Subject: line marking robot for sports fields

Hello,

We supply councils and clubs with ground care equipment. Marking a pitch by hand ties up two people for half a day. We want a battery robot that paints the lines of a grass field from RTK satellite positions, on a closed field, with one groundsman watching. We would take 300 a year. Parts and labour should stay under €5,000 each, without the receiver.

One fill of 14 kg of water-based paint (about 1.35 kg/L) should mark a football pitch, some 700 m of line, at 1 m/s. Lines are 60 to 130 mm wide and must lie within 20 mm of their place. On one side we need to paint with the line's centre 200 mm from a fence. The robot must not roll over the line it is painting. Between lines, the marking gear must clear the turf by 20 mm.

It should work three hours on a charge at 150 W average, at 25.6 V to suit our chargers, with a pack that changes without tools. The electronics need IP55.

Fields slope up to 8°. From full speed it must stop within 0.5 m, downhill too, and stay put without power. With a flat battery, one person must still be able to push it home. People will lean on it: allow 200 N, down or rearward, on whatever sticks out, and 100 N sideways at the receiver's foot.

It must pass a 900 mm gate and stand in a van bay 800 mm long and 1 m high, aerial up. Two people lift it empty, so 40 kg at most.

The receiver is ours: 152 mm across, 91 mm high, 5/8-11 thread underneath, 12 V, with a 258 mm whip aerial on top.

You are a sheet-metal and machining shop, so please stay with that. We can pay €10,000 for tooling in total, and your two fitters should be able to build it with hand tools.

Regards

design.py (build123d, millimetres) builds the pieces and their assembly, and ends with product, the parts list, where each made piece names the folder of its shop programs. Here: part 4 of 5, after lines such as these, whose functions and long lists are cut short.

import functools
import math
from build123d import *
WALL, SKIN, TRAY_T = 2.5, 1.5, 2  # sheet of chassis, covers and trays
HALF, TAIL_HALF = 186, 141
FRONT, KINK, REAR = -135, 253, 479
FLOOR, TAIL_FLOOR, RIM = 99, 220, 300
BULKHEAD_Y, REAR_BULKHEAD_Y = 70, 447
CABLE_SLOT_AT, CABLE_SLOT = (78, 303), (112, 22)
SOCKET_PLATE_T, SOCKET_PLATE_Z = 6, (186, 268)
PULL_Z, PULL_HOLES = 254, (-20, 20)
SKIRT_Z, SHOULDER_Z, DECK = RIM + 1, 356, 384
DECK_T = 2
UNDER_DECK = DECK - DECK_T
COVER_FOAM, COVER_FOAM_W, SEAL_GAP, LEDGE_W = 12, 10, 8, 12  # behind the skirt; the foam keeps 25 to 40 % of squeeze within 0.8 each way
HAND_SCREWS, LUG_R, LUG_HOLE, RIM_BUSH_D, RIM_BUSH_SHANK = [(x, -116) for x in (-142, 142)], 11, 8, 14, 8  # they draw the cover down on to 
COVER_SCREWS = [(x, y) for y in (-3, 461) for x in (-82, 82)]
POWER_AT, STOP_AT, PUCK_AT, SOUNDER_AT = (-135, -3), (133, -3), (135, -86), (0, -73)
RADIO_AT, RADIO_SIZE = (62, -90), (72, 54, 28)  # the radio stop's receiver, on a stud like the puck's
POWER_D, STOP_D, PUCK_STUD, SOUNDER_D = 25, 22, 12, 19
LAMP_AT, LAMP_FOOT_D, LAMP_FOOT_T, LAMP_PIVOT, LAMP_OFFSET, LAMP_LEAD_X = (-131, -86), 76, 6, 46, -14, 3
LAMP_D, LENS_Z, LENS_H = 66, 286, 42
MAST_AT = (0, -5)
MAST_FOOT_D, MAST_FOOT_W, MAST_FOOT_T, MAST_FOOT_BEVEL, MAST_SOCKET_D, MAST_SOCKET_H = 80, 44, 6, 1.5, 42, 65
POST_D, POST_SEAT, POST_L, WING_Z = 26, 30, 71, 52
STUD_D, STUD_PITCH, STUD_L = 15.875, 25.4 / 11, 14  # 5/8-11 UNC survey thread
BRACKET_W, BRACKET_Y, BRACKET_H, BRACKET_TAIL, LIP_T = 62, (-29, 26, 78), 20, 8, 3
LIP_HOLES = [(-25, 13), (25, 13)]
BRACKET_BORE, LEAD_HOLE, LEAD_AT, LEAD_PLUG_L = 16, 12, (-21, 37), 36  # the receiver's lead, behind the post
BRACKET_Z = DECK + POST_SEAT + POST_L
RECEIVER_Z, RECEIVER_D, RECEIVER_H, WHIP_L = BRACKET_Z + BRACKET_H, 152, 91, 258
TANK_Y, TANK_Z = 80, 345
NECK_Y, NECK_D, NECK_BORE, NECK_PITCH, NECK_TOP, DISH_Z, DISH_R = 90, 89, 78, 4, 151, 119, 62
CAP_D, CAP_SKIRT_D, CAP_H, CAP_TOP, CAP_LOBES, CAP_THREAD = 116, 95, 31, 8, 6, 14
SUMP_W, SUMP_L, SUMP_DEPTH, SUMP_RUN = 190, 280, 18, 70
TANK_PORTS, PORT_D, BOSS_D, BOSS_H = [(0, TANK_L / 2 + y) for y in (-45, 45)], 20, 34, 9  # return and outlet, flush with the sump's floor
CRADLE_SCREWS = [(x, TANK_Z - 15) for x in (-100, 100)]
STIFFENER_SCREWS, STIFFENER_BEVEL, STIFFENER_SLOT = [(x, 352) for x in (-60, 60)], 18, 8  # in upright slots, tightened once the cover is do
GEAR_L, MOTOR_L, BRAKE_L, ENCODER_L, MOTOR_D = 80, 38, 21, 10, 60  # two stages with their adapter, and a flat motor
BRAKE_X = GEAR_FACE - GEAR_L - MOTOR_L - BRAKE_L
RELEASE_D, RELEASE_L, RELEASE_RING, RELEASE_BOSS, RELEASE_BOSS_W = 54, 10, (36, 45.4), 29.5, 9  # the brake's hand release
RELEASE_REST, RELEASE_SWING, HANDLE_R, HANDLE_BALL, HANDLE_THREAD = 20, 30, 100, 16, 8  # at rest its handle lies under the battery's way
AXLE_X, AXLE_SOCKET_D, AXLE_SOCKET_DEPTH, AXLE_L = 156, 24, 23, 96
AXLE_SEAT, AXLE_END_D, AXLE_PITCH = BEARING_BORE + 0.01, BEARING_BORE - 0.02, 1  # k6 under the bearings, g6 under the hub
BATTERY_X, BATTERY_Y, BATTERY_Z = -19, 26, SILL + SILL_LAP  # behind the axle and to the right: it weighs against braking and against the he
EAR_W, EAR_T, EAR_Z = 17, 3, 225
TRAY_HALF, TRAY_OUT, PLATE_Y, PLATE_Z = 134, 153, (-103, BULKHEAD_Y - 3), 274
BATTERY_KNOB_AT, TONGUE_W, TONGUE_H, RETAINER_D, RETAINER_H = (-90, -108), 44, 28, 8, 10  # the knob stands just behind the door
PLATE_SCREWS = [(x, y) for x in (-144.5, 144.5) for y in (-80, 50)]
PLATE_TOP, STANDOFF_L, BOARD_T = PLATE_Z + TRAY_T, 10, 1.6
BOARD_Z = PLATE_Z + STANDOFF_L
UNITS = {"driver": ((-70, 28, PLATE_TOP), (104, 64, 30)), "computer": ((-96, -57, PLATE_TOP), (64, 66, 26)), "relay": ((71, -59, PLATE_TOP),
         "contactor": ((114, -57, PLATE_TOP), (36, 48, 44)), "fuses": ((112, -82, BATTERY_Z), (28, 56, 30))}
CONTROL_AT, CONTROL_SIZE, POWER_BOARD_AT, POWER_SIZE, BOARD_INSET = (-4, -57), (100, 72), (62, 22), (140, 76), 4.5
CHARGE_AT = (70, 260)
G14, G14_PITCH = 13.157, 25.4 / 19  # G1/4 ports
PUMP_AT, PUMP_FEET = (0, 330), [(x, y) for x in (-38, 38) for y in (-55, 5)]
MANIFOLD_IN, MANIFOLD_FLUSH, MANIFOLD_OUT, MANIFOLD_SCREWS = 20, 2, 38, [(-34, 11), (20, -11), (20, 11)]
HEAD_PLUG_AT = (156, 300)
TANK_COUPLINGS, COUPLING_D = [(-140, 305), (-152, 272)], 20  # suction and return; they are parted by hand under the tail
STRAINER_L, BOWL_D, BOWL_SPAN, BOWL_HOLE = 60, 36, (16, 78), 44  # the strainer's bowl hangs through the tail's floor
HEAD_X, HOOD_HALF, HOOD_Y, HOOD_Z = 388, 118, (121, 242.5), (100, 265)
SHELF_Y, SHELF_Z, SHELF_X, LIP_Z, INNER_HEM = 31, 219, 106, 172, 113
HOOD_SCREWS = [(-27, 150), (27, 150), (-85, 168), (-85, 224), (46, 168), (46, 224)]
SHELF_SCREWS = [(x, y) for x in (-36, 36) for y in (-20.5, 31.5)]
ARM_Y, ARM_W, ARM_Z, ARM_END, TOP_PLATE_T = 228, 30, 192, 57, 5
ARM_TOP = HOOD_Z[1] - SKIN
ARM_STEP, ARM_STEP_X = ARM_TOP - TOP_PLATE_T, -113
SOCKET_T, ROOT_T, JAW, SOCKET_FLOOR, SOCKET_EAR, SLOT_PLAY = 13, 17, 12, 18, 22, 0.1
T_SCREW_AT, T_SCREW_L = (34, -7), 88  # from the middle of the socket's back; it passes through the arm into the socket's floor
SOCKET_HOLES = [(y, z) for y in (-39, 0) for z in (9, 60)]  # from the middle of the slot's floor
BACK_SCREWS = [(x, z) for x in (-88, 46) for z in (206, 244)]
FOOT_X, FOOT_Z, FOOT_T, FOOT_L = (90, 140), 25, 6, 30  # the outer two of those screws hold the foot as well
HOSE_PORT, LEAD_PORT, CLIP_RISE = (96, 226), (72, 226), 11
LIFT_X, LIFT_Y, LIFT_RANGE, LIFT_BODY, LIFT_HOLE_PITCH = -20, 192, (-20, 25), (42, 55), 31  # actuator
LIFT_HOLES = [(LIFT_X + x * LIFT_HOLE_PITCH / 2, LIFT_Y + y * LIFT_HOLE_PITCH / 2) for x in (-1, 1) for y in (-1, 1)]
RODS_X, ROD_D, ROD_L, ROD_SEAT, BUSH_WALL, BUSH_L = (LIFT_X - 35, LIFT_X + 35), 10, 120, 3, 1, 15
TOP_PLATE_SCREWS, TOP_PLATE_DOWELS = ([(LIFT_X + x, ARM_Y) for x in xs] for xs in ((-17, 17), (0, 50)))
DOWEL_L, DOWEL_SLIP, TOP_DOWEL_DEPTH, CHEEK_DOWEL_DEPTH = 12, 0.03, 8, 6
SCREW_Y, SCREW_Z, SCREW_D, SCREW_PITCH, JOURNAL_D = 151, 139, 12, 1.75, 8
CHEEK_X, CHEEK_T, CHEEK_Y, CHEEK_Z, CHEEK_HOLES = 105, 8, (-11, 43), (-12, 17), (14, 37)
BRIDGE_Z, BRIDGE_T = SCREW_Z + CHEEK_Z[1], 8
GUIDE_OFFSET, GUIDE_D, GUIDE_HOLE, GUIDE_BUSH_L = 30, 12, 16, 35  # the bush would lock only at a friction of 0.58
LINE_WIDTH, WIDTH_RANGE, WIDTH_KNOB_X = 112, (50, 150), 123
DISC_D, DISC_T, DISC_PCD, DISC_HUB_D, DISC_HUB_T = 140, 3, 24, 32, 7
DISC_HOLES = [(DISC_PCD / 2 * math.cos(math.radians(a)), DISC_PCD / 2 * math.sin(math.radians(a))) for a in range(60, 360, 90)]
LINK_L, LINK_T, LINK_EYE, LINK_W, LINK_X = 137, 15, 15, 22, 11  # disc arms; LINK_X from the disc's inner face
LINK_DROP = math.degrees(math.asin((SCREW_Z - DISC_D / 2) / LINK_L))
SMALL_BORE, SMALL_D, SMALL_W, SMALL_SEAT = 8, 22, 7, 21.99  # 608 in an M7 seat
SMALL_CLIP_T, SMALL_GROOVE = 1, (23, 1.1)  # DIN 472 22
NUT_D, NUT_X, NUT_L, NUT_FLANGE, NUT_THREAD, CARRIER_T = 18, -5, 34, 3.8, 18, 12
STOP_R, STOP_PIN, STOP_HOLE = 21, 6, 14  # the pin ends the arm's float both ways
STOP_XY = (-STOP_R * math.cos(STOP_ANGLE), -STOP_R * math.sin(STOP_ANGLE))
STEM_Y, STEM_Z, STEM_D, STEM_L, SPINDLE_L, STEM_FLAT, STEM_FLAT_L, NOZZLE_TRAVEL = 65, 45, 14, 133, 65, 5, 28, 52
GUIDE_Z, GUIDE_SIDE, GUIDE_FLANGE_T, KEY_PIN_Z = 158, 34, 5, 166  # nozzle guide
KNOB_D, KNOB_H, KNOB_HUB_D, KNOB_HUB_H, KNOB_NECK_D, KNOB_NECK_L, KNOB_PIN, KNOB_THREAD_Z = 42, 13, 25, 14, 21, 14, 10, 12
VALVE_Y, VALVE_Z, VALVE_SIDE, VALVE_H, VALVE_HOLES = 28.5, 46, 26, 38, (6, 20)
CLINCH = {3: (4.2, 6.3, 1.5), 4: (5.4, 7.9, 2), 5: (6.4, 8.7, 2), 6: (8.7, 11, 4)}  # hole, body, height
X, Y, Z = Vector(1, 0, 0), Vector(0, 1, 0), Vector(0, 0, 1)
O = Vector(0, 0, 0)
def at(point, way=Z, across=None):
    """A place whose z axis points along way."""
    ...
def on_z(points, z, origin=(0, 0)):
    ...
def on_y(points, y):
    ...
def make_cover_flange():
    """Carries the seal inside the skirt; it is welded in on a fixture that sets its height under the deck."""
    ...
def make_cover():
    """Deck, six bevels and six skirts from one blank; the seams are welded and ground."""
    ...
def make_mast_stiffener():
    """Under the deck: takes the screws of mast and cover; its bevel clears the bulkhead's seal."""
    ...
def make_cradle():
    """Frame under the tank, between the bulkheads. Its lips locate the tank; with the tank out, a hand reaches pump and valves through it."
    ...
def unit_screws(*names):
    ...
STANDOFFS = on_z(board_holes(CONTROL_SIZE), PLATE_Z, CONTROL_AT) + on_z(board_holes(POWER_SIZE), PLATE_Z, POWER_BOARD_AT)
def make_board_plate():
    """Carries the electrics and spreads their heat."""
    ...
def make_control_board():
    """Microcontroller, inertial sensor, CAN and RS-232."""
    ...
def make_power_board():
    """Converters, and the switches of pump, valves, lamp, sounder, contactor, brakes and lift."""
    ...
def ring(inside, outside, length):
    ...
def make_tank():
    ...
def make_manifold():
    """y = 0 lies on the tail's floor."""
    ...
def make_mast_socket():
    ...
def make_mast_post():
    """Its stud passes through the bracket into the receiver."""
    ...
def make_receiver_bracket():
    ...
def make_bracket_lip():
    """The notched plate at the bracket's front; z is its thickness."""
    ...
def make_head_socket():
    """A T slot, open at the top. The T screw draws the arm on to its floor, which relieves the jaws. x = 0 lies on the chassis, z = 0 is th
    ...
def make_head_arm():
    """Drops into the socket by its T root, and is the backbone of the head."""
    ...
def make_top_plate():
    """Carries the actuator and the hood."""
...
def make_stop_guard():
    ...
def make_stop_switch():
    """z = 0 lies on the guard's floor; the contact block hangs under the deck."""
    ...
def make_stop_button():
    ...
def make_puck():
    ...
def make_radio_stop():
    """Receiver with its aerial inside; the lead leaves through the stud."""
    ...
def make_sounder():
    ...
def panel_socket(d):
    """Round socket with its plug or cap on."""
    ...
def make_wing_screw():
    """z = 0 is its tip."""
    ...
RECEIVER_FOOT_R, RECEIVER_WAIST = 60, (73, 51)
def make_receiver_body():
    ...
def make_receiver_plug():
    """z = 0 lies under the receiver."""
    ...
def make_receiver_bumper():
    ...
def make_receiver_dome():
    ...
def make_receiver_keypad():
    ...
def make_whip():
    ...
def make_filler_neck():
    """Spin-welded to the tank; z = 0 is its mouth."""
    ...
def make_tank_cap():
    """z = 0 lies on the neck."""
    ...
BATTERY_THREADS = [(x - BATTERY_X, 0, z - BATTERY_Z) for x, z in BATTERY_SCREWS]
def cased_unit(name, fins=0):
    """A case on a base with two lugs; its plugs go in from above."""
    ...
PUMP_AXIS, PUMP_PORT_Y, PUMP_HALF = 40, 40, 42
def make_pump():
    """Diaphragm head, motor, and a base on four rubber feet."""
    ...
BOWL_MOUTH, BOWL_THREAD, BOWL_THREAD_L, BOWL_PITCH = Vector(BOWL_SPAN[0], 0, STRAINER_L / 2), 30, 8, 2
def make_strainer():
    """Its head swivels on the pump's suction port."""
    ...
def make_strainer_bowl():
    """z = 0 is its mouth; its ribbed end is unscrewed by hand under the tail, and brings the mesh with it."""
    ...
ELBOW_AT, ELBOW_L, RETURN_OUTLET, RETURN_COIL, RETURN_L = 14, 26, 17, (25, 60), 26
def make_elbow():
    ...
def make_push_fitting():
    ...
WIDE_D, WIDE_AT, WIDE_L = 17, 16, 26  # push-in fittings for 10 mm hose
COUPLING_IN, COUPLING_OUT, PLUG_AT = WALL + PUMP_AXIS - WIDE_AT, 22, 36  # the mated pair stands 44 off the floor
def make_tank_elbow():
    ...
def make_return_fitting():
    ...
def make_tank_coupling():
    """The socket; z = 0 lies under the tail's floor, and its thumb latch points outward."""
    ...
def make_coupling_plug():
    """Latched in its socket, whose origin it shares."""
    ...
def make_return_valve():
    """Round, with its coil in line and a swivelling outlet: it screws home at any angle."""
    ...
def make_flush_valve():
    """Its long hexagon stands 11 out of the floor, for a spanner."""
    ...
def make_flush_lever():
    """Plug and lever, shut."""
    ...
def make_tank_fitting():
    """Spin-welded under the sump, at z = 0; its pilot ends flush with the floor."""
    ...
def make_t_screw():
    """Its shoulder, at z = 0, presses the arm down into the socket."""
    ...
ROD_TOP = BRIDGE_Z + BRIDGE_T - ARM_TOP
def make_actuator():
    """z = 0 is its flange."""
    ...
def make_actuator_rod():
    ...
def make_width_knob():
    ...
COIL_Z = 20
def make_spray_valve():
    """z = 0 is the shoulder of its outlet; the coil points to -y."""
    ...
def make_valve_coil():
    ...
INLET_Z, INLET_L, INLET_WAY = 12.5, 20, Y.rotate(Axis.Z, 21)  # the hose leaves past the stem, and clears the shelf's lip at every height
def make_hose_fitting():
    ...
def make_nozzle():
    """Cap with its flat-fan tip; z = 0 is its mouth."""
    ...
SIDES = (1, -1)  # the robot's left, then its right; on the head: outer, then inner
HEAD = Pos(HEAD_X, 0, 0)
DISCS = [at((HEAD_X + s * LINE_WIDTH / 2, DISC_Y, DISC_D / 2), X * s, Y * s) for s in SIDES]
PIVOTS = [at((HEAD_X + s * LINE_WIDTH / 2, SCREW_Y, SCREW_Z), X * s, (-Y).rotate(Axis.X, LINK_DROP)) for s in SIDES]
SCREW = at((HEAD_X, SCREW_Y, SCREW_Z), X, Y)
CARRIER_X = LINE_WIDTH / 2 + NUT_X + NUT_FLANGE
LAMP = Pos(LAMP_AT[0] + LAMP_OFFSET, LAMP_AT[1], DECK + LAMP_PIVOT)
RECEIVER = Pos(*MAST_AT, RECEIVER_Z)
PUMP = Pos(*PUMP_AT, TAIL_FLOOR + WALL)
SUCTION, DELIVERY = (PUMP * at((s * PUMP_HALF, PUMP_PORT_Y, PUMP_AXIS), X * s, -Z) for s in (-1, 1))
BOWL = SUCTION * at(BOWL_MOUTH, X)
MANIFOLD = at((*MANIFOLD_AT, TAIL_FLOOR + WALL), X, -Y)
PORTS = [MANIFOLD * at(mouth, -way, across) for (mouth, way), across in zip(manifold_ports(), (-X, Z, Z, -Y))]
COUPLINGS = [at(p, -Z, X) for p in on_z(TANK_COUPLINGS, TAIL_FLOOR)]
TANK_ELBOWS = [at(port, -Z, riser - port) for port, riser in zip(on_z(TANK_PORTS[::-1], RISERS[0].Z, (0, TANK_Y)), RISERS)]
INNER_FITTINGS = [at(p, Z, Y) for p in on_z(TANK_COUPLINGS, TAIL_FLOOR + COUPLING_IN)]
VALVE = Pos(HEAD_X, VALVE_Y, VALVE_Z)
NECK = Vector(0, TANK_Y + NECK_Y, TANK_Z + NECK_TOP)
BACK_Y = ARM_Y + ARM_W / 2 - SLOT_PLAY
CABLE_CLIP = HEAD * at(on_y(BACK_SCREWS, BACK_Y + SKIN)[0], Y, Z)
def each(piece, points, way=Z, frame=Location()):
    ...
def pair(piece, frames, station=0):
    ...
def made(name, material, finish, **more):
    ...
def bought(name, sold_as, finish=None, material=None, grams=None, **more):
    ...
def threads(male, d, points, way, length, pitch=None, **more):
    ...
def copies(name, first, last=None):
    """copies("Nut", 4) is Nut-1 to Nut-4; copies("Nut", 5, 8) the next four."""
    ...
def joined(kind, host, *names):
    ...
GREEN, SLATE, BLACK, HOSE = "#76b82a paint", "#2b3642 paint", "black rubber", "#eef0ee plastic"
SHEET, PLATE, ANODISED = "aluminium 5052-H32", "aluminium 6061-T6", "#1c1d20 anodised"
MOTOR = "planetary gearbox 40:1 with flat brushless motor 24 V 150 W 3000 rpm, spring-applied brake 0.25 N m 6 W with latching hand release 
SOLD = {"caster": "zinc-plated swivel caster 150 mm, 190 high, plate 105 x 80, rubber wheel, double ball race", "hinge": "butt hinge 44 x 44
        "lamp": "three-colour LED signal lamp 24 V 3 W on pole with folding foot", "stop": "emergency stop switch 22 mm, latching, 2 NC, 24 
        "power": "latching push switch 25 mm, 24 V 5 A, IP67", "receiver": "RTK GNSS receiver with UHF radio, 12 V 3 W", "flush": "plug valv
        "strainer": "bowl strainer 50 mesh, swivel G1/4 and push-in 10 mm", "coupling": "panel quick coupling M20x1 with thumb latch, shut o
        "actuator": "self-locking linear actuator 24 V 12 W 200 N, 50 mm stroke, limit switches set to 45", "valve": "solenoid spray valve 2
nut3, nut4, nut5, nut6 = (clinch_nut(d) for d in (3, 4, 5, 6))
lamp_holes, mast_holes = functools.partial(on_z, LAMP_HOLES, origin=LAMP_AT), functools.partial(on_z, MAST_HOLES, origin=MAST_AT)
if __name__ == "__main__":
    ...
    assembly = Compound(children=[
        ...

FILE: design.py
        Pos(*BATTERY_KNOB_AT, BATTERY_Z + TRAY_T + RETAINER_H) * make_battery_knob(),  # Battery knob-1
        *each(nut5, on_z([BATTERY_KNOB_AT], BATTERY_Z - TRAY_T), -Z),  # Battery nut
        Location() * make_board_plate(),  # Board plate-1
        *each(button_screw(4, 8), on_z(PLATE_SCREWS, PLATE_TOP)),  # Plate screw
        *each(nut4, on_z(PLATE_SCREWS, PLATE_Z - TRAY_T), -Z),  # Plate nut
        Pos(*UNITS["driver"][0]) * cased_unit("driver", 13),  # Motor driver-1
        Pos(*UNITS["computer"][0]) * cased_unit("computer", 7),  # Computer-1
        Pos(*UNITS["fuses"][0]) * cased_unit("fuses"),  # Fuse block-1
        Pos(*UNITS["relay"][0]) * cased_unit("relay"),  # Safety relay-1
        Pos(*UNITS["contactor"][0]) * cased_unit("contactor"),  # Contactor-1
        *each(button_screw(4, 8), unit_screws(*UNITS), Z, Pos(0, 0, 2)),  # Unit screw
        *each(nut4, unit_screws(*UNITS), -Z, Pos(0, 0, -TRAY_T)),  # Unit nut
        *each(ring(3, CLINCH[3][0], STANDOFF_L), STANDOFFS),  # Standoff
        Pos(*CONTROL_AT, BOARD_Z) * make_control_board(),  # Control board-1
        Pos(*POWER_BOARD_AT, BOARD_Z) * make_power_board(),  # Power board-1
        *each(button_screw(3, 6), STANDOFFS, Z, Pos(0, 0, STANDOFF_L + BOARD_T)),  # Board screw
        at(*on_y([CHARGE_AT], REAR), Y) * panel_socket(20),  # Charge socket-1
        at(*on_y([CHARGE_AT], REAR - WALL), -Y) * hex_nut(20, 24, 4),  # Charge socket nut-1
        at((*HEAD_PLUG_AT, TAIL_FLOOR), -Z) * panel_socket(16),  # Head plug-1
        Pos(*HEAD_PLUG_AT, TAIL_FLOOR + WALL) * hex_nut(16, 22, 5),  # Gland nut-1

        PUMP * make_pump(),  # Pump-1
        *each(dowel(4, 20), on_z(PUMP_FEET, -WALL), Z, PUMP),  # Pump stud
        *each(hex_nut(4, 7, 3.2, 1.8), on_z(PUMP_FEET, 11), Z, PUMP),  # Pump nut
        SUCTION * make_strainer(),  # Strainer-1
        BOWL * make_strainer_bowl(),  # Strainer bowl-1
        *pair(make_tank_coupling(), COUPLINGS),  # Tank coupling
        *pair(make_coupling_plug(), COUPLINGS),  # Coupling plug
        *each(hex_nut(COUPLING_D, 24, 4), on_z(TANK_COUPLINGS, TAIL_FLOOR + WALL)),  # Coupling nut
        INNER_FITTINGS[1] * make_return_fitting(),  # Return fitting-1
        MANIFOLD * make_manifold(),  # Manifold-1
        *each(button_screw(4, 12), on_y(MANIFOLD_SCREWS, WALL), Y, MANIFOLD),  # Manifold screw
        *pair(make_push_fitting(), [DELIVERY, PORTS[2]]),  # Push fitting
        PORTS[0] * make_elbow(),  # Manifold elbow-1
        PORTS[3] * make_return_valve(),  # Return valve-1
        PORTS[1] * make_flush_valve(),  # Flush valve-1
        PORTS[1] * make_flush_lever(),  # Flush lever-1
        Location() * make_cradle(),  # Cradle-1
        *each(button_screw(5, 8), on_y(CRADLE_SCREWS, BULKHEAD_Y), -Y),  # Bulkhead screw
        *each(button_screw(5, 8), on_y(CRADLE_SCREWS, REAR_BULKHEAD_Y + WALL) + on_y(STIFFENER_SCREWS, BULKHEAD_Y + WALL), Y),  # Bulkhead screw
        *each(nut5, on_y(CRADLE_SCREWS, BULKHEAD_Y + WALL + TRAY_T), Y),  # Bulkhead nut
        *each(nut5, on_y(CRADLE_SCREWS, REAR_BULKHEAD_Y - TRAY_T) + on_y(STIFFENER_SCREWS, BULKHEAD_Y - WALL), -Y),  # Bulkhead nut
        Pos(0, TANK_Y, TANK_Z) * make_tank(),  # Tank-1
        Pos(NECK) * make_filler_neck(),  # Filler neck-1
        Pos(NECK) * make_tank_cap(),  # Tank cap-1
        *each(make_tank_fitting(), on_z(TANK_PORTS, TANK_Z - SUMP_DEPTH, (0, TANK_Y))),  # Tank fitting
        *pair(make_tank_elbow(), TANK_ELBOWS + INNER_FITTINGS[:1]),  # Tank elbow
        Location() * make_tank_pad(),  # Tank pad-1

        Location() * make_mast_stiffener(),  # Mast stiffener-1
        Location() * make_cover(),  # Cover-1
        Location() * make_cover_flange(),  # Cover flange-1
        Location() * make_cover_seal(),  # Cover seal-1
        *each(make_rim_bush(), on_z(HAND_SCREWS, RIM + SEAL_GAP), -Z),  # Rim bush
        *each(make_hand_screw(), on_z(HAND_SCREWS, RIM - WALL), -Z),  # Hand screw
        *each(button_screw(4, 8), on_z(COVER_SCREWS, DECK)),  # Cover screw
        *each(nut4, on_z(COVER_SCREWS, UNDER_DECK - WALL), -Z),  # Cover nut
        Pos(*LAMP_AT, DECK) * make_lamp_foot(),  # Lamp foot-1
        LAMP * make_lamp_pole(),  # Lamp pole-1
        LAMP * Pos(0, 0, LENS_Z) * make_lamp_lens(),  # Lamp lens-1
        LAMP * Pos(0, 0, LENS_Z + LENS_H) * make_lamp_cap(),  # Lamp cap-1
        *each(button_screw(4, 8), lamp_holes(DECK + LAMP_FOOT_T - 2.5)),  # Lamp screw
        *each(nut4, lamp_holes(UNDER_DECK), -Z),  # Lamp nut
        Pos(*POWER_AT, DECK) * make_power_button(),  # Power switch-1
        Pos(*POWER_AT, DECK + 0.4) * make_power_cap(),  # Power button-1
        at((*POWER_AT, UNDER_DECK), -Z) * hex_nut(POWER_D, 30, 4),  # Power switch nut-1
        Pos(*STOP_AT, DECK) * make_stop_guard(),  # Stop guard-1
        Pos(*STOP_AT, DECK + GUARD_FLOOR) * make_stop_switch(),  # Stop switch-1
        Pos(*STOP_AT, DECK + GUARD_FLOOR) * make_stop_button(),  # Stop button-1
        at((*STOP_AT, UNDER_DECK), -Z) * hex_nut(STOP_D, 27, 5),  # Stop switch nut-1
        Pos(*PUCK_AT, DECK) * make_puck(),  # Puck antenna-1
        Pos(*RADIO_AT, DECK) * make_radio_stop(),  # Radio stop-1
        *each(hex_nut(12, 18, 6), on_z([PUCK_AT, RADIO_AT], UNDER_DECK), -Z),  # Puck nut
        Pos(*SOUNDER_AT, DECK) * make_sounder(),  # Sounder-1
        at((*SOUNDER_AT, UNDER_DECK), -Z) * hex_nut(SOUNDER_D, 22, 3),  # Sounder nut-1
        at(*on_z([LEAD_AT], DECK, MAST_AT)) * make_deck_gland(),  # Deck gland-1
        at(*on_z([LEAD_AT], UNDER_DECK, MAST_AT), -Z) * hex_nut(12, 17, 5),  # Deck gland nut-1

        Pos(*MAST_AT, DECK) * make_mast_socket(),  # Mast socket-1
        *each(sunk_screw(5, 16), mast_holes(DECK + MAST_FOOT_T)),  # Mast screw
        *each(nut5, mast_holes(UNDER_DECK - WALL), -Z),  # Mast nut
        Pos(*MAST_AT, DECK + POST_SEAT) * make_mast_post(),  # Mast post-1
        at((MAST_AT[0], MAST_AT[1] - POST_D / 2 + 0.03, DECK + WING_Z), -Y, Z) * make_wing_screw(),  # Wing screw-1
        Pos(*MAST_AT, BRACKET_Z) * make_receiver_bracket(),  # Receiver bracket-1
        at((MAST_AT[0], MAST_AT[1] + BRACKET_Y[0], BRACKET_Z), -Y, X) * make_bracket_lip(),  # Bracket lip-1
        *each(button_screw(4, 10), on_y(LIP_HOLES, BRACKET_Y[0] - LIP_T), -Y, Pos(*MAST_AT, BRACKET_Z)),  # Lip screw
        RECEIVER * make_receiver_body(),  # Receiver body-1
        RECEIVER * Pos(0, 0, RECEIVER_WAIST[1]) * make_receiver_bumper(),  # Receiver bumper-1
        RECEIVER * Pos(0, 0, RECEIVER_WAIST[1] + 20) * make_receiver_dome(),  # Receiver dome-1
        RECEIVER * make_receiver_keypad(),  # Receiver keypad-1
        RECEIVER * Pos(*LEAD_AT) * make_receiver_plug(),  # Receiver plug-1
        RECEIVER * Pos(0, 0, RECEIVER_H) * Rot(0, 0, 15) * make_whip(),  # Whip antenna-1

        Pos(HALF, ARM_Y, ARM_Z) * make_head_socket(),  # Head socket-1
        *each(cap_screw(6, 25), [(HALF + SOCKET_T - 6.5, ARM_Y + y, ARM_Z + z) for y, z in SOCKET_HOLES], X),  # Socket screw
        *each(nut6, [(HALF - WALL - SOCKET_PLATE_T, ARM_Y + y, ARM_Z + z) for y, z in SOCKET_HOLES], -X),  # Socket nut
        Pos(HALF + T_SCREW_AT[0], ARM_Y + T_SCREW_AT[1], ARM_TOP) * make_t_screw(),  # T screw-1
        HEAD * make_head_arm(),  # Head arm-1
        *pair(flanged_bush(ROD_D, BUSH_L), [HEAD * at((x, ARM_Y, z), way) for z, way in ((ARM_Z, -Z), (ARM_STEP, Z)) for x in RODS_X]),  # Lift bush
        *each(dowel(4, DOWEL_L), on_z(TOP_PLATE_DOWELS, ARM_STEP - TOP_DOWEL_DEPTH), Z, HEAD),  # Top plate dowel
        HEAD * Pos(0, 0, ARM_STEP) * make_top_plate(),  # Top plate-1
        *each(cap_screw(6, 16), on_z(TOP_PLATE_SCREWS, ARM_TOP), Z, HEAD),  # Top plate screw
        HEAD * Pos(LIFT_X, LIFT_Y, ARM_TOP) * make_actuator(),  # Lift actuator-1
        HEAD * Pos(LIFT_X, LIFT_Y, ARM_TOP) * make_actuator_rod(),  # Actuator rod-1
        *each(cap_screw(3, 10), on_z(LIFT_HOLES, ARM_STEP), -Z, HEAD),  # Actuator screw
        HEAD * Pos(0, 0, BRIDGE_Z) * make_bridge(),  # Bridge-1
        *each(make_lift_rod(), [(x, ARM_Y, BRIDGE_Z + BRIDGE_T - ROD_SEAT) for x in RODS_X], Z, HEAD),  # Lift rod
        *each(cap_screw(5, 16), on_z([(RODS_X[0], ARM_Y), (RODS_X[1], ARM_Y), (LIFT_X, LIFT_Y)], BRIDGE_Z), -Z, HEAD),  # Rod screw
        *pair(make_cheek(), [SCREW * Pos(0, 0, z) for z in (CHEEK_X, -CHEEK_X - CHEEK_T)]),  # Cheek
        *each(cap_screw(4, 16), on_z(BRIDGE_SCREWS, BRIDGE_Z + BRIDGE_T), Z, HEAD),  # Cheek screw
        *each(dowel(3, DOWEL_L), on_z(BRIDGE_DOWELS[::-1], BRIDGE_Z - CHEEK_DOWEL_DEPTH), Z, HEAD),  # Cheek dowel
        *pair(flanged_bush(JOURNAL_D, CHEEK_T), [SCREW * at((0, 0, s * CHEEK_X), Z * -s) for s in SIDES]),  # Screw bush
        SCREW * Pos(GUIDE_OFFSET, 0, 0) * make_guide_rod(),  # Guide rod-1
        *pair(sunk_screw(4, 16), [SCREW * at((GUIDE_OFFSET, 0, s * (CHEEK_X + CHEEK_T)), Z * s) for s in SIDES]),  # Tie screw
        SCREW * make_width_screw(),  # Width screw-1
        SCREW * Pos(0, 0, WIDTH_KNOB_X) * make_width_knob(),  # Width knob-1
        SCREW * at((11, 0, WIDTH_KNOB_X + 8), X) * make_set_screw(),  # Set screw-1
        PIVOTS[0] * Pos(0, 0, NUT_X) * make_width_nut(),  # Width nut-1
        PIVOTS[1] * Pos(0, 0, NUT_X) * make_left_hand_nut(),  # Left hand nut-1
        *pair(make_carrier(), [SCREW * Pos(0, 0, z) for z in (CARRIER_X, -CARRIER_X - CARRIER_T)]),  # Carrier
        *pair(flanged_bush(GUIDE_D, GUIDE_BUSH_L - 2, 2), [SCREW * at((GUIDE_OFFSET, 0, s * (CARRIER_X + CARRIER_T)), Z * s) for s in SIDES]),  # Guide bush
        *pair(ring(3.6, STOP_PIN, 24), [SCREW * at((*STOP_XY, s * CARRIER_X), Z * s) for s in SIDES]),  # Stop pin
        *pair(make_disc_arm(), PIVOTS, LINK_X),  # Disc arm
        *pair(circlip(17, 21.6, 1.2, 4), PIVOTS, NUT_X + NUT_CLIP),  # Arm circlip
        *[f * Pos(0, 0, LINK_X + x) * ring(12.7, SMALL_D, SMALL_W) for f in DISCS for x in (0, SMALL_W + SMALL_CLIP_T)],  # Disc bearing outer
        *[f * Pos(0, 0, LINK_X + x) * ring(SMALL_BORE, 12.5, SMALL_W) for f in DISCS for x in (0, SMALL_W + SMALL_CLIP_T)],  # Disc bearing inner
        *pair(ring(SMALL_BORE + 0.1, 12, SMALL_CLIP_T), DISCS, LINK_X + SMALL_W),  # Disc shim
        *pair(circlip(18.6, SMALL_GROOVE[0], SMALL_CLIP_T, 4), DISCS, LINK_X + SMALL_W),  # Disc circlip
        *pair(make_disc_hub(), DISCS, DISC_T),  # Disc hub
        *pair(ring(4.3, 12, 1), DISCS, LINK_X + LINK_T),  # Disc washer
        *pair(button_screw(4, 8), DISCS, LINK_X + LINK_T + 1),  # Hub screw
        *pair(make_disc(), DISCS),  # Disc
        *[c for f in DISCS for c in each(sunk_screw(4, 10), on_z(DISC_HOLES, 0), -Z, f)],  # Disc screw
        HEAD * make_hood(),  # Hood-1
        HEAD * make_apron(),  # Apron-1
        HEAD * make_shelf(),  # Shelf-1
        HEAD * make_lip_buffer(),  # Lip buffer-1
        HEAD * make_top_box(),  # Top box-1
        *each(button_screw(3, 6), on_z(HOOD_SCREWS, HOOD_Z[1]) + on_z(SHELF_SCREWS, SHELF_Z, (0, STEM_Y)), Z, HEAD),  # Hood screw
        HEAD * make_back_plate(),  # Back plate-1
        CABLE_CLIP * make_cable_clip(),  # Cable clip-1
        *each(button_screw(4, 8), on_y(BACK_SCREWS[:1], BACK_Y + SKIN + 1) + on_y(BACK_SCREWS[1:2], BACK_Y + SKIN), Y, HEAD),  # Back plate screw
        HEAD * make_head_foot(),  # Head foot-1
        *each(button_screw(4, 12), on_y(BACK_SCREWS[2:], BACK_Y + SKIN + FOOT_T), Y, HEAD),  # Foot screw
        HEAD * at(*on_y([HOSE_PORT], BACK_Y), Y) * grommet(14, 8, SKIN),  # Hose grommet-1
        HEAD * at(*on_y([LEAD_PORT], BACK_Y), Y) * grommet(8, 3, SKIN),  # Lead grommet-1
        Pos(HEAD_X, STEM_Y, SHELF_Z - SKIN) * make_nozzle_guide(),  # Nozzle guide-1
        Pos(HEAD_X, STEM_Y, SHELF_Z) * make_height_knob(),  # Height knob-1
        at((HEAD_X, STEM_Y + 9.1, SHELF_Z - KNOB_PIN), Y) * dog_screw(8, 1.5),  # Knob screw-1
        Pos(HEAD_X, STEM_Y, STEM_Z) * make_nozzle_stem(),  # Nozzle stem-1
        at((HEAD_X, STEM_Y + STEM_FLAT + 0.1, KEY_PIN_Z), Y) * dog_screw(12, 3),  # Key screw-1
        at((HEAD_X, STEM_Y - STEM_FLAT, VALVE_Z), -Y, X) * make_valve_holder(),  # Valve holder-1
        *each(cap_screw(4, 35), [(HEAD_X, STEM_Y + STEM_FLAT, VALVE_Z + z) for z in VALVE_HOLES], Y),  # Valve screw
        VALVE * make_spray_valve(),  # Spray valve-1
        VALVE * at((0, -17, COIL_Z), -Y) * make_valve_coil(),  # Valve coil-1
        VALVE * Pos(0, 0, VALVE_H) * make_hose_fitting(),  # Hose fitting-1
        VALVE * make_nozzle(),  # Nozzle-1
    ])

    g14_male, g14_female = threads(True, G14, [O], -Z, 9, G14_PITCH), functools.partial(threads, False, G14, pitch=G14_PITCH)
    panel_nut = lambda name, d, pitch, height: bought(name, f"panel nut M{d}x{pitch}", "brass", "brass", round(d * height / 19), threads=threads(False, d, [O], Z, height, pitch))
    wheel_parts = lambda k: [f"{n}-{k}" for n in ("Axle", "Axle key", "Wheel hub", "Axle washer", "Axle nut", "Inner spacer", "Gearbox shaft", "Rim", "Tyre")] \
        + copies("Bearing inner", 2 * k - 1, 2 * k) + copies("Wheel screw", 4 * k - 3, 4 * k)
    disc_parts = lambda k: [f"{n}-{k}" for n in ("Disc", "Disc hub", "Disc shim", "Disc washer", "Hub screw")] + copies("Disc bearing inner", 2 * k - 1, 2 * k) + copies("Disc screw", 4 * k - 3, 4 * k)
    slot_z, (plug_x, plug_y), (fuse_x, fuse_y, _) = CABLE_SLOT_AT[1], HEAD_PLUG_AT, UNITS["fuses"][0]
    on = lambda port, *point: (port * Pos(*point)).position
    hose_x, lead_x, head_z = HEAD_X + HOSE_PORT[0], HEAD_X + LEAD_PORT[0], HOSE_PORT[1]
    _, clip_y, clip_z = (CABLE_CLIP * Pos(CLIP_RISE, 0, 4.7)).position

    outlet, inlet, suction, delivery = on(INNER_FITTINGS[0], WIDE_L, 0, WIDE_AT), on(INNER_FITTINGS[1], 0, 0, 22), on(SUCTION, 0, 0, STRAINER_L), on(DELIVERY, 0, 0, 18)
    feed, spray, relief, coil = on(PORTS[0], ELBOW_L, 0, ELBOW_AT), on(PORTS[2], 0, 0, 18), on(PORTS[3], RETURN_L, 0, RETURN_OUTLET), on(PORTS[3], 12.5, 0, sum(RETURN_COIL) / 2)
    battery_plug, pump_plug = Vector(BATTERY_X + 68, BATTERY_Y - 20, EAR_Z), on(PUMP, 26, -35, PUMP_AXIS)
    valve_inlet = lambda station: VALVE.position + Z * (VALVE_H + INLET_Z) + INLET_WAY * station
    working_float = LINK_DROP - math.degrees(math.asin((SCREW_Z + LIFT_RANGE[0] - DISC_D / 2) / LINK_L))
    motor_x, encoder_x = BRAKE_X + BRAKE_L + MOTOR_L / 2, BRAKE_X - ENCODER_L / 2
    half_travel = [(w - LINE_WIDTH) / 2 for w in WIDTH_RANGE]
    turns = 360 / SCREW_PITCH

    product = {
        "name": "GNSS line marking robot",
        "yearly": 300,
        "pieces": {
            **made("Tub", SHEET, SLATE), **made("Tail", SHEET, SLATE), **made("Drive plate", SHEET, SLATE), **made("Bulkhead", SHEET, SLATE), **made("Rear bulkhead", SHEET, SLATE),
            **made("Front rail", "aluminium 6063-T6", SLATE), **made("Side rail", "aluminium 6063-T6", SLATE), **made("Tail rail", "aluminium 6063-T6", SLATE), **made("Rear rail", "aluminium 6063-T6", SLATE),
            **made("Socket plate", SHEET, SLATE), **made("Skid", SHEET, SLATE), **made("Push socket", "aluminium 6063-T6", SLATE), **made("Battery tray", SHEET, SLATE), **made("Battery shelf", SHEET, SLATE), **made("Roof", SHEET, SLATE),
            **made("Door packer", SHEET, SLATE), **made("Door frame", SHEET, SLATE), **made("Door", SHEET, SLATE), **made("Cover", SHEET, GREEN),
            **made("Rim ledge", SHEET, SLATE), **made("Cover flange", SHEET, GREEN), **made("Battery tongue", SHEET, "aluminium"),
            **made("Mast stiffener", SHEET, "aluminium"), **made("Cradle", SHEET, "aluminium"), **made("Caster plate", SHEET, SLATE), **made("Board plate", SHEET, "aluminium"),
            **made("Control board", "FR4", "green plastic"), **made("Power board", "FR4", "green plastic"),
            **made("Bearing housing", PLATE, ANODISED), **made("Axle", "steel C45", "blackened steel", threads=threads(True, 12, [(0, 0, AXLE_L)], -Z, 9, AXLE_PITCH)), **made("Wheel hub", PLATE, ANODISED),
            **made("Inner spacer", PLATE, "aluminium"), **made("Outer spacer", PLATE, "aluminium"), **made("Caster spacer", PLATE, "aluminium"),
            **made("Tank", "HDPE", "#e2e1d8 plastic"), **made("Manifold", "acetal (POM)", "white plastic"),
            **made("Mast socket", PLATE, ANODISED), **made("Mast post", PLATE, ANODISED), **made("Receiver bracket", PLATE, ANODISED), **made("Bracket lip", SHEET, ANODISED),
            **made("Head socket", PLATE, ANODISED), **made("Head arm", PLATE, "aluminium"), **made("Top plate", PLATE, "aluminium"), **made("Bridge", PLATE, "aluminium"),
            **made("Lift rod", "stainless steel 303", "stainless steel"), **made("Cheek", PLATE, "aluminium"), **made("Guide rod", "stainless steel 303", "stainless steel"),
            # The width screw is cut from bar that comes hardened and tempered to 800 MPa
            **made("Width screw", "stainless steel 420", "stainless steel", threads=threads(True, SCREW_D, [(0, 0, THREAD_SPAN[0])], Z, THREAD_SPAN[1] - THREAD_SPAN[0])
                   + threads(True, SCREW_D, [(0, 0, -THREAD_SPAN[0])], -Z, THREAD_SPAN[1] - THREAD_SPAN[0], left=True)),
            **made("Width nut", "phosphor bronze", "bronze", threads=threads(False, SCREW_D, [O], Z, NUT_THREAD)),
            **made("Left hand nut", "phosphor bronze", "bronze", threads=threads(False, SCREW_D, [O], Z, NUT_THREAD, left=True)),
            **made("Carrier", PLATE, "aluminium"), **made("Disc arm", PLATE, "aluminium"), **made("Disc hub", PLATE, "aluminium"), **made("Disc", "stainless steel 304", "stainless steel"),
            **made("Hood", SHEET, GREEN), **made("Apron", SHEET, GREEN), **made("Shelf", SHEET, GREEN), **made("Top box", SHEET, GREEN), **made("Back plate", SHEET, GREEN), **made("Head foot", SHEET, SLATE),
            **made("Nozzle guide", PLATE, "aluminium"), **made("Valve holder", PLATE, "aluminium"),
            **made("Nozzle stem", "stainless steel 303", "stainless steel", threads=threads(True, 8, [(0, 0, STEM_L + SPINDLE_L)], -Z, SPINDLE_L - 2.5)),
            **made("Height knob", PLATE, ANODISED, threads=threads(False, 8, [(0, 0, KNOB_THREAD_Z)], Z, KNOB_HUB_H + KNOB_H - KNOB_THREAD_Z)),

            **bought("Gearbox", MOTOR, "zinc steel", "steel", 700), **bought("Gearbox shaft", MOTOR, "steel", "steel", 450), **bought("Motor stator", MOTOR, "black paint", "steel", 240),
            **bought("Motor rotor", MOTOR, "steel", "steel", 170), **bought("Brake", MOTOR, "blackened steel", "steel", 160), **bought("Encoder", MOTOR, "black plastic", "PA6", 25),
            **bought("Release ring", MOTOR, "zinc steel", "steel", 35, threads=threads(False, 5, [(-RELEASE_BOSS, 0, RELEASE_L / 2)], X, HANDLE_THREAD + 1)),
            **bought("Release handle", "gear lever handle M5, 70 long, with 16 mm ball and locking patch", "red plastic", "steel", 22, threads=threads(True, 5, [O], -Z, HANDLE_THREAD)),
            **bought("Bearing outer", "BEARING 6203"), **bought("Bearing inner", "BEARING 6203"), **bought("Disc bearing outer", "BEARING 608"), **bought("Disc bearing inner", "BEARING 608"),
            **bought("Housing circlip", "circlip DIN 472 40", "blackened steel", "spring steel", 5, flexible=True), **bought("Arm circlip", "circlip DIN 471 18", "zinc steel", "spring steel", 1.2, flexible=True),
            **bought("Disc circlip", "circlip DIN 472 22", "zinc steel", "spring steel", 1.1, flexible=True),
            **bought("Lip seal", "shaft seal 28 x 42 x 7 NBR", BLACK, "rubber NBR", 7), **bought("Axle key", "parallel key DIN 6885 A 5 x 5 x 22", "steel", "steel", 4),
            **bought("Axle nut", "self-locking shaft nut GUK M12x1", "zinc steel", "steel", 11, threads=threads(False, 12, [O], Z, 7.6, AXLE_PITCH)),
            **bought("Rim", "cast three-spoke wheel rim for 290 x 60 tyre, 4 holes on 43", "#4a5056 paint", "aluminium", 850), **bought("Tyre", "ribbed pneumatic tyre 290 x 60 with tube", "#1b1a19 rubber", "rubber NR", 800),
            **bought("Caster top", SOLD["caster"], "zinc steel", "steel", 350), **bought("Caster fork", SOLD["caster"], "zinc steel", "steel", 550), **bought("Caster wheel", SOLD["caster"], BLACK, "PA6", 400),
            **bought("Frame leaf", SOLD["hinge"], "chrome", "stainless steel", 35), **bought("Door leaf", SOLD["hinge"], "chrome", "stainless steel", 32),
            **bought("Latch", SOLD["latch"], "#d5dadb paint", "zinc", 35), **bought("Latch bolt", SOLD["latch"], "#d5dadb paint", "zinc", 10),
            **bought("Latch gasket", "self-adhesive EPDM gasket 38 x 38 x 1 for the slide latch", BLACK, "rubber EPDM", 1),
            **bought("Door pull", "finger pull 76 mm, M4 brass inserts at 40", "black plastic", "PA6", 22, threads=threads(False, 4, [(x, 0, 0) for x in PULL_HOLES], -Y, 7.5)),
            # The door's seal presses back with 80 N, which is 45 N at the pull
            **bought("Door seal", "self-adhesive soft EPDM foam tape 5 x 3, 20 kPa at a third", "black foam", "foam", 2), **bought("Cover seal", "self-adhesive soft EPDM foam tape 10 x 12, 20 kPa at a third", "black foam", "foam", 11),
            **bought("Rim bush", "press-in spacer bush M5, 14 x 8", "stainless steel", "stainless steel", 9, threads=threads(False, 5, [(0, 0, -DECK_T)], Z, SEAL_GAP + DECK_T)),
            **bought("Hand screw", "knurled thumb screw M5 x 12 with collar and 35 mm stem", "stainless steel", "stainless steel", 40, threads=threads(True, 5, [O], -Z, 12)),
            **bought("Bulkhead seal", "push-on edge seal for 2.5 sheet with 11 mm EPDM foam bead, 520 long", "black foam", "foam", 40), **bought("Drain valve", "one-way rubber drain valve for 8 mm hole, IP66", BLACK, "rubber EPDM", 0.5),
            **bought("Tank pad", "self-adhesive rubber strip 16 x 5, 80 long", BLACK, "rubber EPDM", 8), **bought("Lip buffer", "self-adhesive polyurethane buffer strip 12 x 20, 170 long, 90 Shore A", "black plastic", "TPU", 44),
            **bought("Front safety edge", "self-adhesive safety edge 16 x 17, 396 long, 24 V contact strip with 8k2", "#343c44 rubber", "rubber EPDM", 100),
            **bought("Rear safety edge", "self-adhesive safety edge 16 x 17, 300 long, 24 V contact strip with 8k2", "#343c44 rubber", "rubber EPDM", 75),
            **bought("Slot grommet", "membrane cable entry grommet 112 x 22 for six leads, IP66", BLACK, "rubber EPDM", 20),
            **bought("Deck gland", "cable gland M12x1.5, IP68", "black plastic", "PA6", 4, threads=threads(True, 12, [O], -Z, 8, 1.5)), **panel_nut("Deck gland nut", 12, 1.5, 5),
            **bought("Hose grommet", "grommet 14 x 8", BLACK, "rubber EPDM", 1), **bought("Lead grommet", "grommet 8 x 3", BLACK, "rubber EPDM", 0.5), **bought("Cable clip", "P-clip 7 mm for M4", "black plastic", "PA6", 1),
            **bought("Battery", "lithium battery pack 25.6 V 20 Ah 512 Wh, 50 A, with protection board and thermistor", "#27425f paint", "aluminium", 3900, threads=threads(False, 5, BATTERY_THREADS, Y, 10)),
            **bought("Battery pin", "tapered locating pin 8 x 10 with M5 x 6 stud, hexagon socket and locking patch", "stainless steel", "stainless steel", 4, threads=threads(True, 5, [O], -Z, 6)),
            **bought("Battery knob", "captive knurled screw M5 x 18, head 24", "stainless steel", "stainless steel", 40, threads=threads(True, 5, [(0, 0, -18)], Z, 8)),
            **bought("Knob retainer", "press-in retainer for M5 captive screw", "stainless steel", "stainless steel", 6),
            **bought("Motor driver", "dual brushless motor driver 24 V 2 x 20 A, CAN, with two-channel safe torque off", "black paint", "aluminium", 330),
            **bought("Computer", "navigation computer 12 V 6 W with 4G modem", "aluminium", "aluminium", 180),
            **bought("Fuse block", "blade fuse block 32 V with minus bar: 30 A drives, 5 A auxiliaries, 10 A charge", "black plastic", "PA6", 70),
            **bought("Contactor", "DC contactor 24 V 2 W coil, 50 A, with mirror contact", "black plastic", "PA6", 130),
            **bought("Safety relay", "safety relay 24 V 3 W for a two-channel stop and two 8k2 edges, with feedback loop, monitored reset, a 2 s override of one pressed edge and three force-guided outputs of 6 A", "#e8c321 plastic", "PA6", 150),
            **bought("Charge socket", "charge socket 29.2 V 10 A with cap, IP67", "black plastic", "PA6", 20, threads=threads(True, 20, [O], -Z, 14, 1)),
            **bought("Head plug", "4-pole panel socket with plug, 24 V 4 A, IP67", "black plastic", "PA6", 20, threads=threads(True, 16, [O], -Z, 14, 1.5)),
            **panel_nut("Charge socket nut", 20, 1, 4), **panel_nut("Gland nut", 16, 1.5, 5), **panel_nut("Power switch nut", POWER_D, 1, 4), **panel_nut("Stop switch nut", STOP_D, 1.5, 5), **panel_nut("Sounder nut", SOUNDER_D, 1, 3),
            **bought("Pump", "diaphragm pump 24 V 45 W, 3.5 L/min, bypass set to 3 bar, IP55, on rubber feet", "black plastic", "PP", 650, threads=g14_female([(PUMP_HALF, PUMP_PORT_Y, PUMP_AXIS)], -X, 11) + g14_female([(-PUMP_HALF, PUMP_PORT_Y, PUMP_AXIS)], X, 11)),
            **bought("Strainer", SOLD["strainer"], "white plastic", "PP", 30, threads=g14_male + threads(True, BOWL_THREAD, [BOWL_MOUTH], X, BOWL_THREAD_L, BOWL_PITCH)),
            **bought("Strainer bowl", SOLD["strainer"], "white plastic", "PP", 22, threads=threads(False, BOWL_THREAD, [O], Z, BOWL_THREAD_L + 2, BOWL_PITCH)),
            **bought("Tank coupling", SOLD["coupling"], "white plastic", "acetal (POM)", 20, threads=threads(True, COUPLING_D, [O], -Z, 14, 1) + g14_female([(0, 0, -COUPLING_IN)], Z, 11)),
            **bought("Coupling plug", SOLD["coupling"], "white plastic", "acetal (POM)", 10), **panel_nut("Coupling nut", COUPLING_D, 1, 4),
            **bought("Tank elbow", "push-in swivel elbow G1/4 for 10 mm hose", "white plastic", "acetal (POM)", 11, threads=g14_male),
            **bought("Return fitting", "push-in fitting G1/4 for 10 mm hose", "white plastic", "acetal (POM)", 6, threads=g14_male),
            **bought("Manifold elbow", "push-in swivel elbow G1/4 for 8 mm hose", "white plastic", "acetal (POM)", 9, threads=g14_male), **bought("Push fitting", "self-sealing push-in fitting G1/4 for 8 mm hose", "white plastic", "acetal (POM)", 5, threads=g14_male),
            **bought("Return valve", "solenoid valve 24 V 5 W, normally closed, IP65, coil in line, G1/4 and swivel push-in 10 mm", "black plastic", "PA6", 110, threads=g14_male),
            **bought("Flush valve", SOLD["flush"], "stainless steel", "stainless steel", 55, threads=g14_male), **bought("Flush lever", SOLD["flush"], "red plastic", "acetal (POM)", 3),
            **bought("Tank fitting", "flush spin-weld boss G1/4", "#e2e1d8 plastic", "HDPE", 7, threads=g14_female([(0, 0, -BOSS_H)], Z, 10)),
            **bought("Filler neck", "spin-weld filler neck 89 mm", "#e2e1d8 plastic", "HDPE", 60, threads=threads(True, NECK_D, [O], -Z, CAP_THREAD, NECK_PITCH)),
            **bought("Tank cap", "vented screw cap 89 mm with EPDM seal", "#3f7fdc plastic", "PP", 75, threads=threads(False, NECK_D, [O], -Z, CAP_THREAD, NECK_PITCH)),
            **bought("Lamp foot", SOLD["lamp"], "#dfe3e4 plastic", "PC", 70), **bought("Lamp pole", SOLD["lamp"], "#dfe3e4 plastic", "aluminium", 230),
            **bought("Lamp lens", SOLD["lamp"], "clear", "PC", 40), **bought("Lamp cap", SOLD["lamp"], "#dfe3e4 plastic", "PC", 12),
            **bought("Power switch", SOLD["power"], "black plastic", "stainless steel", 30, threads=threads(True, POWER_D, [O], -Z, 24, 1)), **bought("Power button", SOLD["power"], "#d9dcdd paint", "stainless steel", 5),
            **bought("Stop switch", SOLD["stop"], "#6e2410 plastic", "PA6", 35, threads=threads(True, STOP_D, [O], -Z, 20, 1.5)), **bought("Stop button", SOLD["stop"], "#e8a654 plastic", "PA6", 4),
            **bought("Stop guard", "guard for 22 mm stop switch", "#e0922e plastic", "PC", 18),
            **bought("Radio stop", "radio stop 2.4 GHz: hand transmitter, and two-channel receiver 24 V 1 W, IP67, with built-in aerial and hollow M12 stud", "#e8c321 plastic", "PA6", 150, threads=threads(True, PUCK_STUD, [O], -Z, 14, 1.25)),
            **bought("Puck antenna", "4G puck antenna 52 mm, M12 stud", "#2c3238 plastic", "ABS", 45, threads=threads(True, PUCK_STUD, [O], -Z, 14, 1.25)),
            **bought("Sounder", "panel sounder 19 mm, 24 V 0.5 W, IP67", "black plastic", "PA6", 12, threads=threads(True, SOUNDER_D, [O], -Z, 20, 1)),
            **bought("Wing screw", "wing screw M8 x 10", "black plastic", "steel", 20, threads=threads(True, 8, [O], Z, 10)),
            **bought("Receiver body", SOLD["receiver"], "#dde1e1 paint", "aluminium", 620, threads=threads(False, STUD_D, [O], Z, STUD_L + 3, STUD_PITCH)),
            **bought("Receiver bumper", SOLD["receiver"], "#5b96e3 plastic", "PC", 30), **bought("Receiver keypad", SOLD["receiver"], "#2c3131 plastic", "PC", 3),
            **bought("Receiver dome", SOLD["receiver"], "#d3dadf plastic", "PC", 150, threads=threads(False, 6.35, [(0, 0, 20)], -Z, 6, 0.706)),
            **bought("Receiver plug", "7-pole push-pull plug, keyed, IP67", "black plastic", "brass", 10),
            **bought("Whip antenna", "hinged UHF whip antenna 410-470 MHz, SMA", "black plastic", "steel", 30, threads=threads(True, 6.35, [O], -Z, 5, 0.706)),
            **bought("T screw", "T-handle shoulder screw M8 x 88", "stainless steel", "stainless steel", 120, threads=threads(True, 8, [(0, 0, -T_SCREW_L)], Z, 28)),
            **bought("Lift actuator", SOLD["actuator"], "black paint", "aluminium", 340, threads=threads(False, 3, on_z(LIFT_HOLES, 0, (-LIFT_X, -LIFT_Y)), Z, 6)),
            **bought("Actuator rod", SOLD["actuator"], "stainless steel", "stainless steel", 55, threads=threads(False, 5, [(0, 0, ROD_TOP)], Z, 12)),
            **bought("Lift bush", "polymer flanged bush 10 x 12 x 15", "#d8c98a plastic", "acetal (POM)", 1), **bought("Screw bush", "polymer flanged bush 8 x 10 x 8", "#d8c98a plastic", "acetal (POM)", 1),
            **bought("Guide bush", "oil-filled sintered bronze flanged bush 12 x 16 x 35", "bronze", "sintered bronze", 22),
            **bought("Stop pin", "spring pin ISO 8752 6 x 24, 6.5 when free", "stainless steel", "stainless steel 420", 3),
            **{name: bought(name, f"dog-point set screw ISO 4028 M6x{length} with locking patch", "stainless steel", "stainless steel", 1.5, threads=threads(True, 6, [(0, 0, dog)], Z, length - dog))[name]
               for name, length, dog in (("Knob screw", 8, 1.5), ("Key screw", 12, 3))},
            **bought("Width knob", "knurled knob 55 mm, brass hub with bore 8 and M4", "black plastic", "PA6-GF30", 45, threads=threads(False, 4, [(4, 0, 8)], X, 12)),
            **bought("Spray valve", SOLD["valve"], "stainless steel", "stainless steel", 130, threads=g14_male + g14_female([(0, 0, VALVE_H)], -Z, 11) + threads(False, 4, [(0, VALVE_SIDE / 2, z) for z in VALVE_HOLES], -Y, 8.5)),
            **bought("Valve coil", SOLD["valve"], "#6d96d6 plastic", "PA6", 80), **bought("Hose fitting", "swivel banjo fitting G1/4, push-in 8 mm", "#dfe3de plastic", "acetal (POM)", 4, threads=g14_male),
            **bought("Nozzle", "even flat-fan nozzle 95 degrees, 0.8 L/min at 3 bar, with G1/4 cap", "#cfd6cf plastic", "acetal (POM)", 4, threads=g14_female([O], -Z, 10)),
            **bought("Disc washer", "washer ISO 7093 M4", "stainless steel", "stainless steel", 1), **bought("Disc shim", "shim 8 x 12 x 1", "stainless steel", "stainless steel", 0.5),
            # The screws of the drive units, wheels, mast and head have a locking patch, and all ball bearings two rubber seals, which the standard names leave out
            **{name: {"bought": size, "finish": "stainless steel", "material": "stainless steel"} for size, names in {
                "ISO4762 M3x10": ["Actuator screw"], "ISO4762 M4x16": ["Cheek screw"], "ISO4762 M4x35": ["Valve screw"], "ISO4762 M5x10": ["Battery screw"], "ISO4762 M5x16": ["Rod screw"],
                "ISO4762 M5x20": ["Gearbox screw"], "ISO4762 M6x16": ["Top plate screw"], "ISO4762 M6x20": ["Wheel screw"], "ISO4762 M6x25": ["Housing screw", "Socket screw"],
                "ISO7380 M3x6": ["Latch screw", "Board screw", "Hood screw"], "ISO7380 M4x8": ["Pull screw", "Plate screw", "Unit screw", "Cover screw", "Lamp screw", "Hub screw", "Back plate screw"],
                "ISO7380 M4x10": ["Lip screw"], "ISO7380 M4x12": ["Manifold screw", "Foot screw"], "ISO7380 M5x8": ["Bulkhead screw"], "ISO10642 M4x16": ["Tie screw"], "ISO10642 M4x10": ["Hinge screw", "Disc screw"], "ISO10642 M5x16": ["Mast screw"],
                "ISO4017 M8x55": ["Caster bolt"], "ISO4026 M4x8": ["Set screw"], "ISO7040 M8": ["Caster nut"], "ISO10511 M4": ["Pump nut"], "ISO4035 M12x1.25": ["Puck nut"], "ISO7089 M12": ["Axle washer"],
                "ISO2338 3x12": ["Cheek dowel"], "ISO2338 4x12": ["Top plate dowel"], "STANDOFF M3x10": ["Standoff"], "STUD M4x20": ["Pump stud"], "CLINCH M3": ["Latch nut"],
                "CLINCH M4": ["Hinge nut", "Plate nut", "Unit nut", "Cover nut", "Lamp nut"], "CLINCH M5": ["Battery nut", "Bulkhead nut", "Mast nut"], "CLINCH M6": ["Housing nut", "Socket nut"]}.items() for name in names},
        },
        "bodies": {
            "chassis": ["Tub-1"], "left wheel": wheel_parts(1), "right wheel": wheel_parts(2), "left rotor": ["Motor rotor-1"], "right rotor": ["Motor rotor-2"],
            "caster swivel": ["Caster fork-1"], "caster wheel": ["Caster wheel-1"],
            "lift": ["Bridge-1", "Actuator rod-1", "Guide rod-1", *copies("Lift rod", 2), *copies("Rod screw", 3), *copies("Cheek", 2), *copies("Cheek screw", 4), *copies("Cheek dowel", 2), *copies("Tie screw", 2), *copies("Screw bush", 2)],
            "width knob": ["Width screw-1", "Width knob-1", "Set screw-1"],
            "outer carrier": ["Carrier-1", "Width nut-1", "Guide bush-1", "Stop pin-1", "Arm circlip-1"], "inner carrier": ["Carrier-2", "Left hand nut-1", "Guide bush-2", "Stop pin-2", "Arm circlip-2"],
            "outer arm": ["Disc arm-1", "Disc circlip-1", *copies("Disc bearing outer", 2)], "inner arm": ["Disc arm-2", "Disc circlip-2", *copies("Disc bearing outer", 3, 4)], "outer disc": disc_parts(1), "inner disc": disc_parts(2),
            "height knob": ["Height knob-1"], "nozzle": ["Nozzle stem-1", "Valve holder-1", *copies("Valve screw", 2), "Spray valve-1", "Valve coil-1", "Hose fitting-1", "Nozzle-1"],
            "lamp": ["Lamp pole-1", "Lamp lens-1", "Lamp cap-1"], "left latch": ["Latch bolt-1"], "right latch": ["Latch bolt-2"],
            "door": ["Door-1", "Door pull-1", *copies("Pull screw", 2), *copies("Door leaf", 2), *copies("Hinge screw", 5, 8), *copies("Hinge nut", 5, 8), *copies("Latch", 2), *copies("Latch gasket", 2), *copies("Latch screw", 8), *copies("Latch nut", 8)],
            "left release": ["Release ring-1", "Release handle-1"], "right release": ["Release ring-2", "Release handle-2"],
            "cap": ["Tank cap-1"], "strainer bowl": ["Strainer bowl-1"], "suction plug": ["Coupling plug-1"], "return plug": ["Coupling plug-2"], "stop button": ["Stop button-1"], "flush lever": ["Flush lever-1"],
        },
        "joins": [
            # TIG. The seams round the dry bay are unbroken, and the rim is dressed flat for its seal; the others are stitched
            *joined("weld", "Tub", *copies("Skid", 2), "Tail", "Front rail", *copies("Side rail", 2), *copies("Drive plate", 2), "Socket plate", "Bulkhead", "Roof", "Battery shelf", "Door packer", "Rim ledge"),
            *joined("weld", "Door frame", "Door packer", "Battery tray"),
            *joined("weld", "Tail", *copies("Push socket", 2), "Rear rail", *copies("Tail rail", 2), "Rear bulkhead", "Caster plate"), *joined("weld", "Bulkhead", "Battery tray", "Battery shelf", "Roof", "Rim ledge"),
            *joined("weld", "Rear bulkhead", "Caster plate"), *joined("weld", "Cover", "Cover flange"), *joined("weld", "Hood", "Apron", "Top box"), *joined("weld", "Apron", "Shelf"),
            *joined("press", "Tub", *copies("Housing nut", 8), *copies("Hinge nut", 4)), *joined("press", "Tail", *copies("Pump stud", 4)),
            *joined("press", "Bulkhead", *copies("Battery nut", 2)), *joined("press", "Socket plate", *copies("Socket nut", 4)),
            *joined("press", "Battery tongue", "Knob retainer"), *joined("press", "Cover flange", *copies("Rim bush", 2)),
            *joined("press", "Door", *copies("Hinge nut", 5, 8), *copies("Latch nut", 8)), *joined("press", "Battery tray", *copies("Unit nut", 9, 10), *copies("Plate nut", 4), "Battery nut-3"),
            *joined("press", "Board plate", *copies("Unit nut", 8), *copies("Standoff", 8)), *joined("press", "Cradle", *copies("Bulkhead nut", 4)), *joined("press", "Cover", *copies("Lamp nut", 3)),
            *joined("press", "Mast stiffener", *copies("Bulkhead nut", 5, 6), *copies("Mast nut", 4), *copies("Cover nut", 2)), *joined("press", "Rear bulkhead", *copies("Cover nut", 3, 4)),
            *joined("glue", "Door frame", "Door seal"), *joined("glue", "Door", *copies("Latch gasket", 2)), *joined("glue", "Cover flange", "Cover seal"), *joined("glue", "Front rail", "Front safety edge"), *joined("glue", "Rear rail", "Rear safety edge"),
            *joined("glue", "Bulkhead", "Bulkhead seal", "Tank pad"), *joined("glue", "Shelf", "Lip buffer"),
            *[j for k in (1, 2) for j in (
                *joined("press", f"Bearing housing-{k}", f"Lip seal-{k}"), *joined("press", f"Axle-{k}", *copies("Bearing inner", 2 * k - 1, 2 * k)),
                *joined("press", f"Rim-{k}", f"Tyre-{k}"), *joined("press", f"Cheek-{k}", f"Screw bush-{k}", f"Cheek dowel-{k}"), *joined("press", f"Carrier-{k}", f"Stop pin-{k}", f"Guide bush-{k}", ("Width nut", "Left hand nut")[k - 1]),
                *joined("press", f"Disc arm-{k}", *copies("Disc bearing outer", 2 * k - 1, 2 * k)))],
            *joined("press", "Head arm", *copies("Lift bush", 4), *copies("Top plate dowel", 2)), *joined("press", "Receiver body", "Receiver plug"), *joined("rests", "Cradle", "Tank"),
            *joined("weld", "Tank", "Filler neck", *copies("Tank fitting", 2)),
        ],
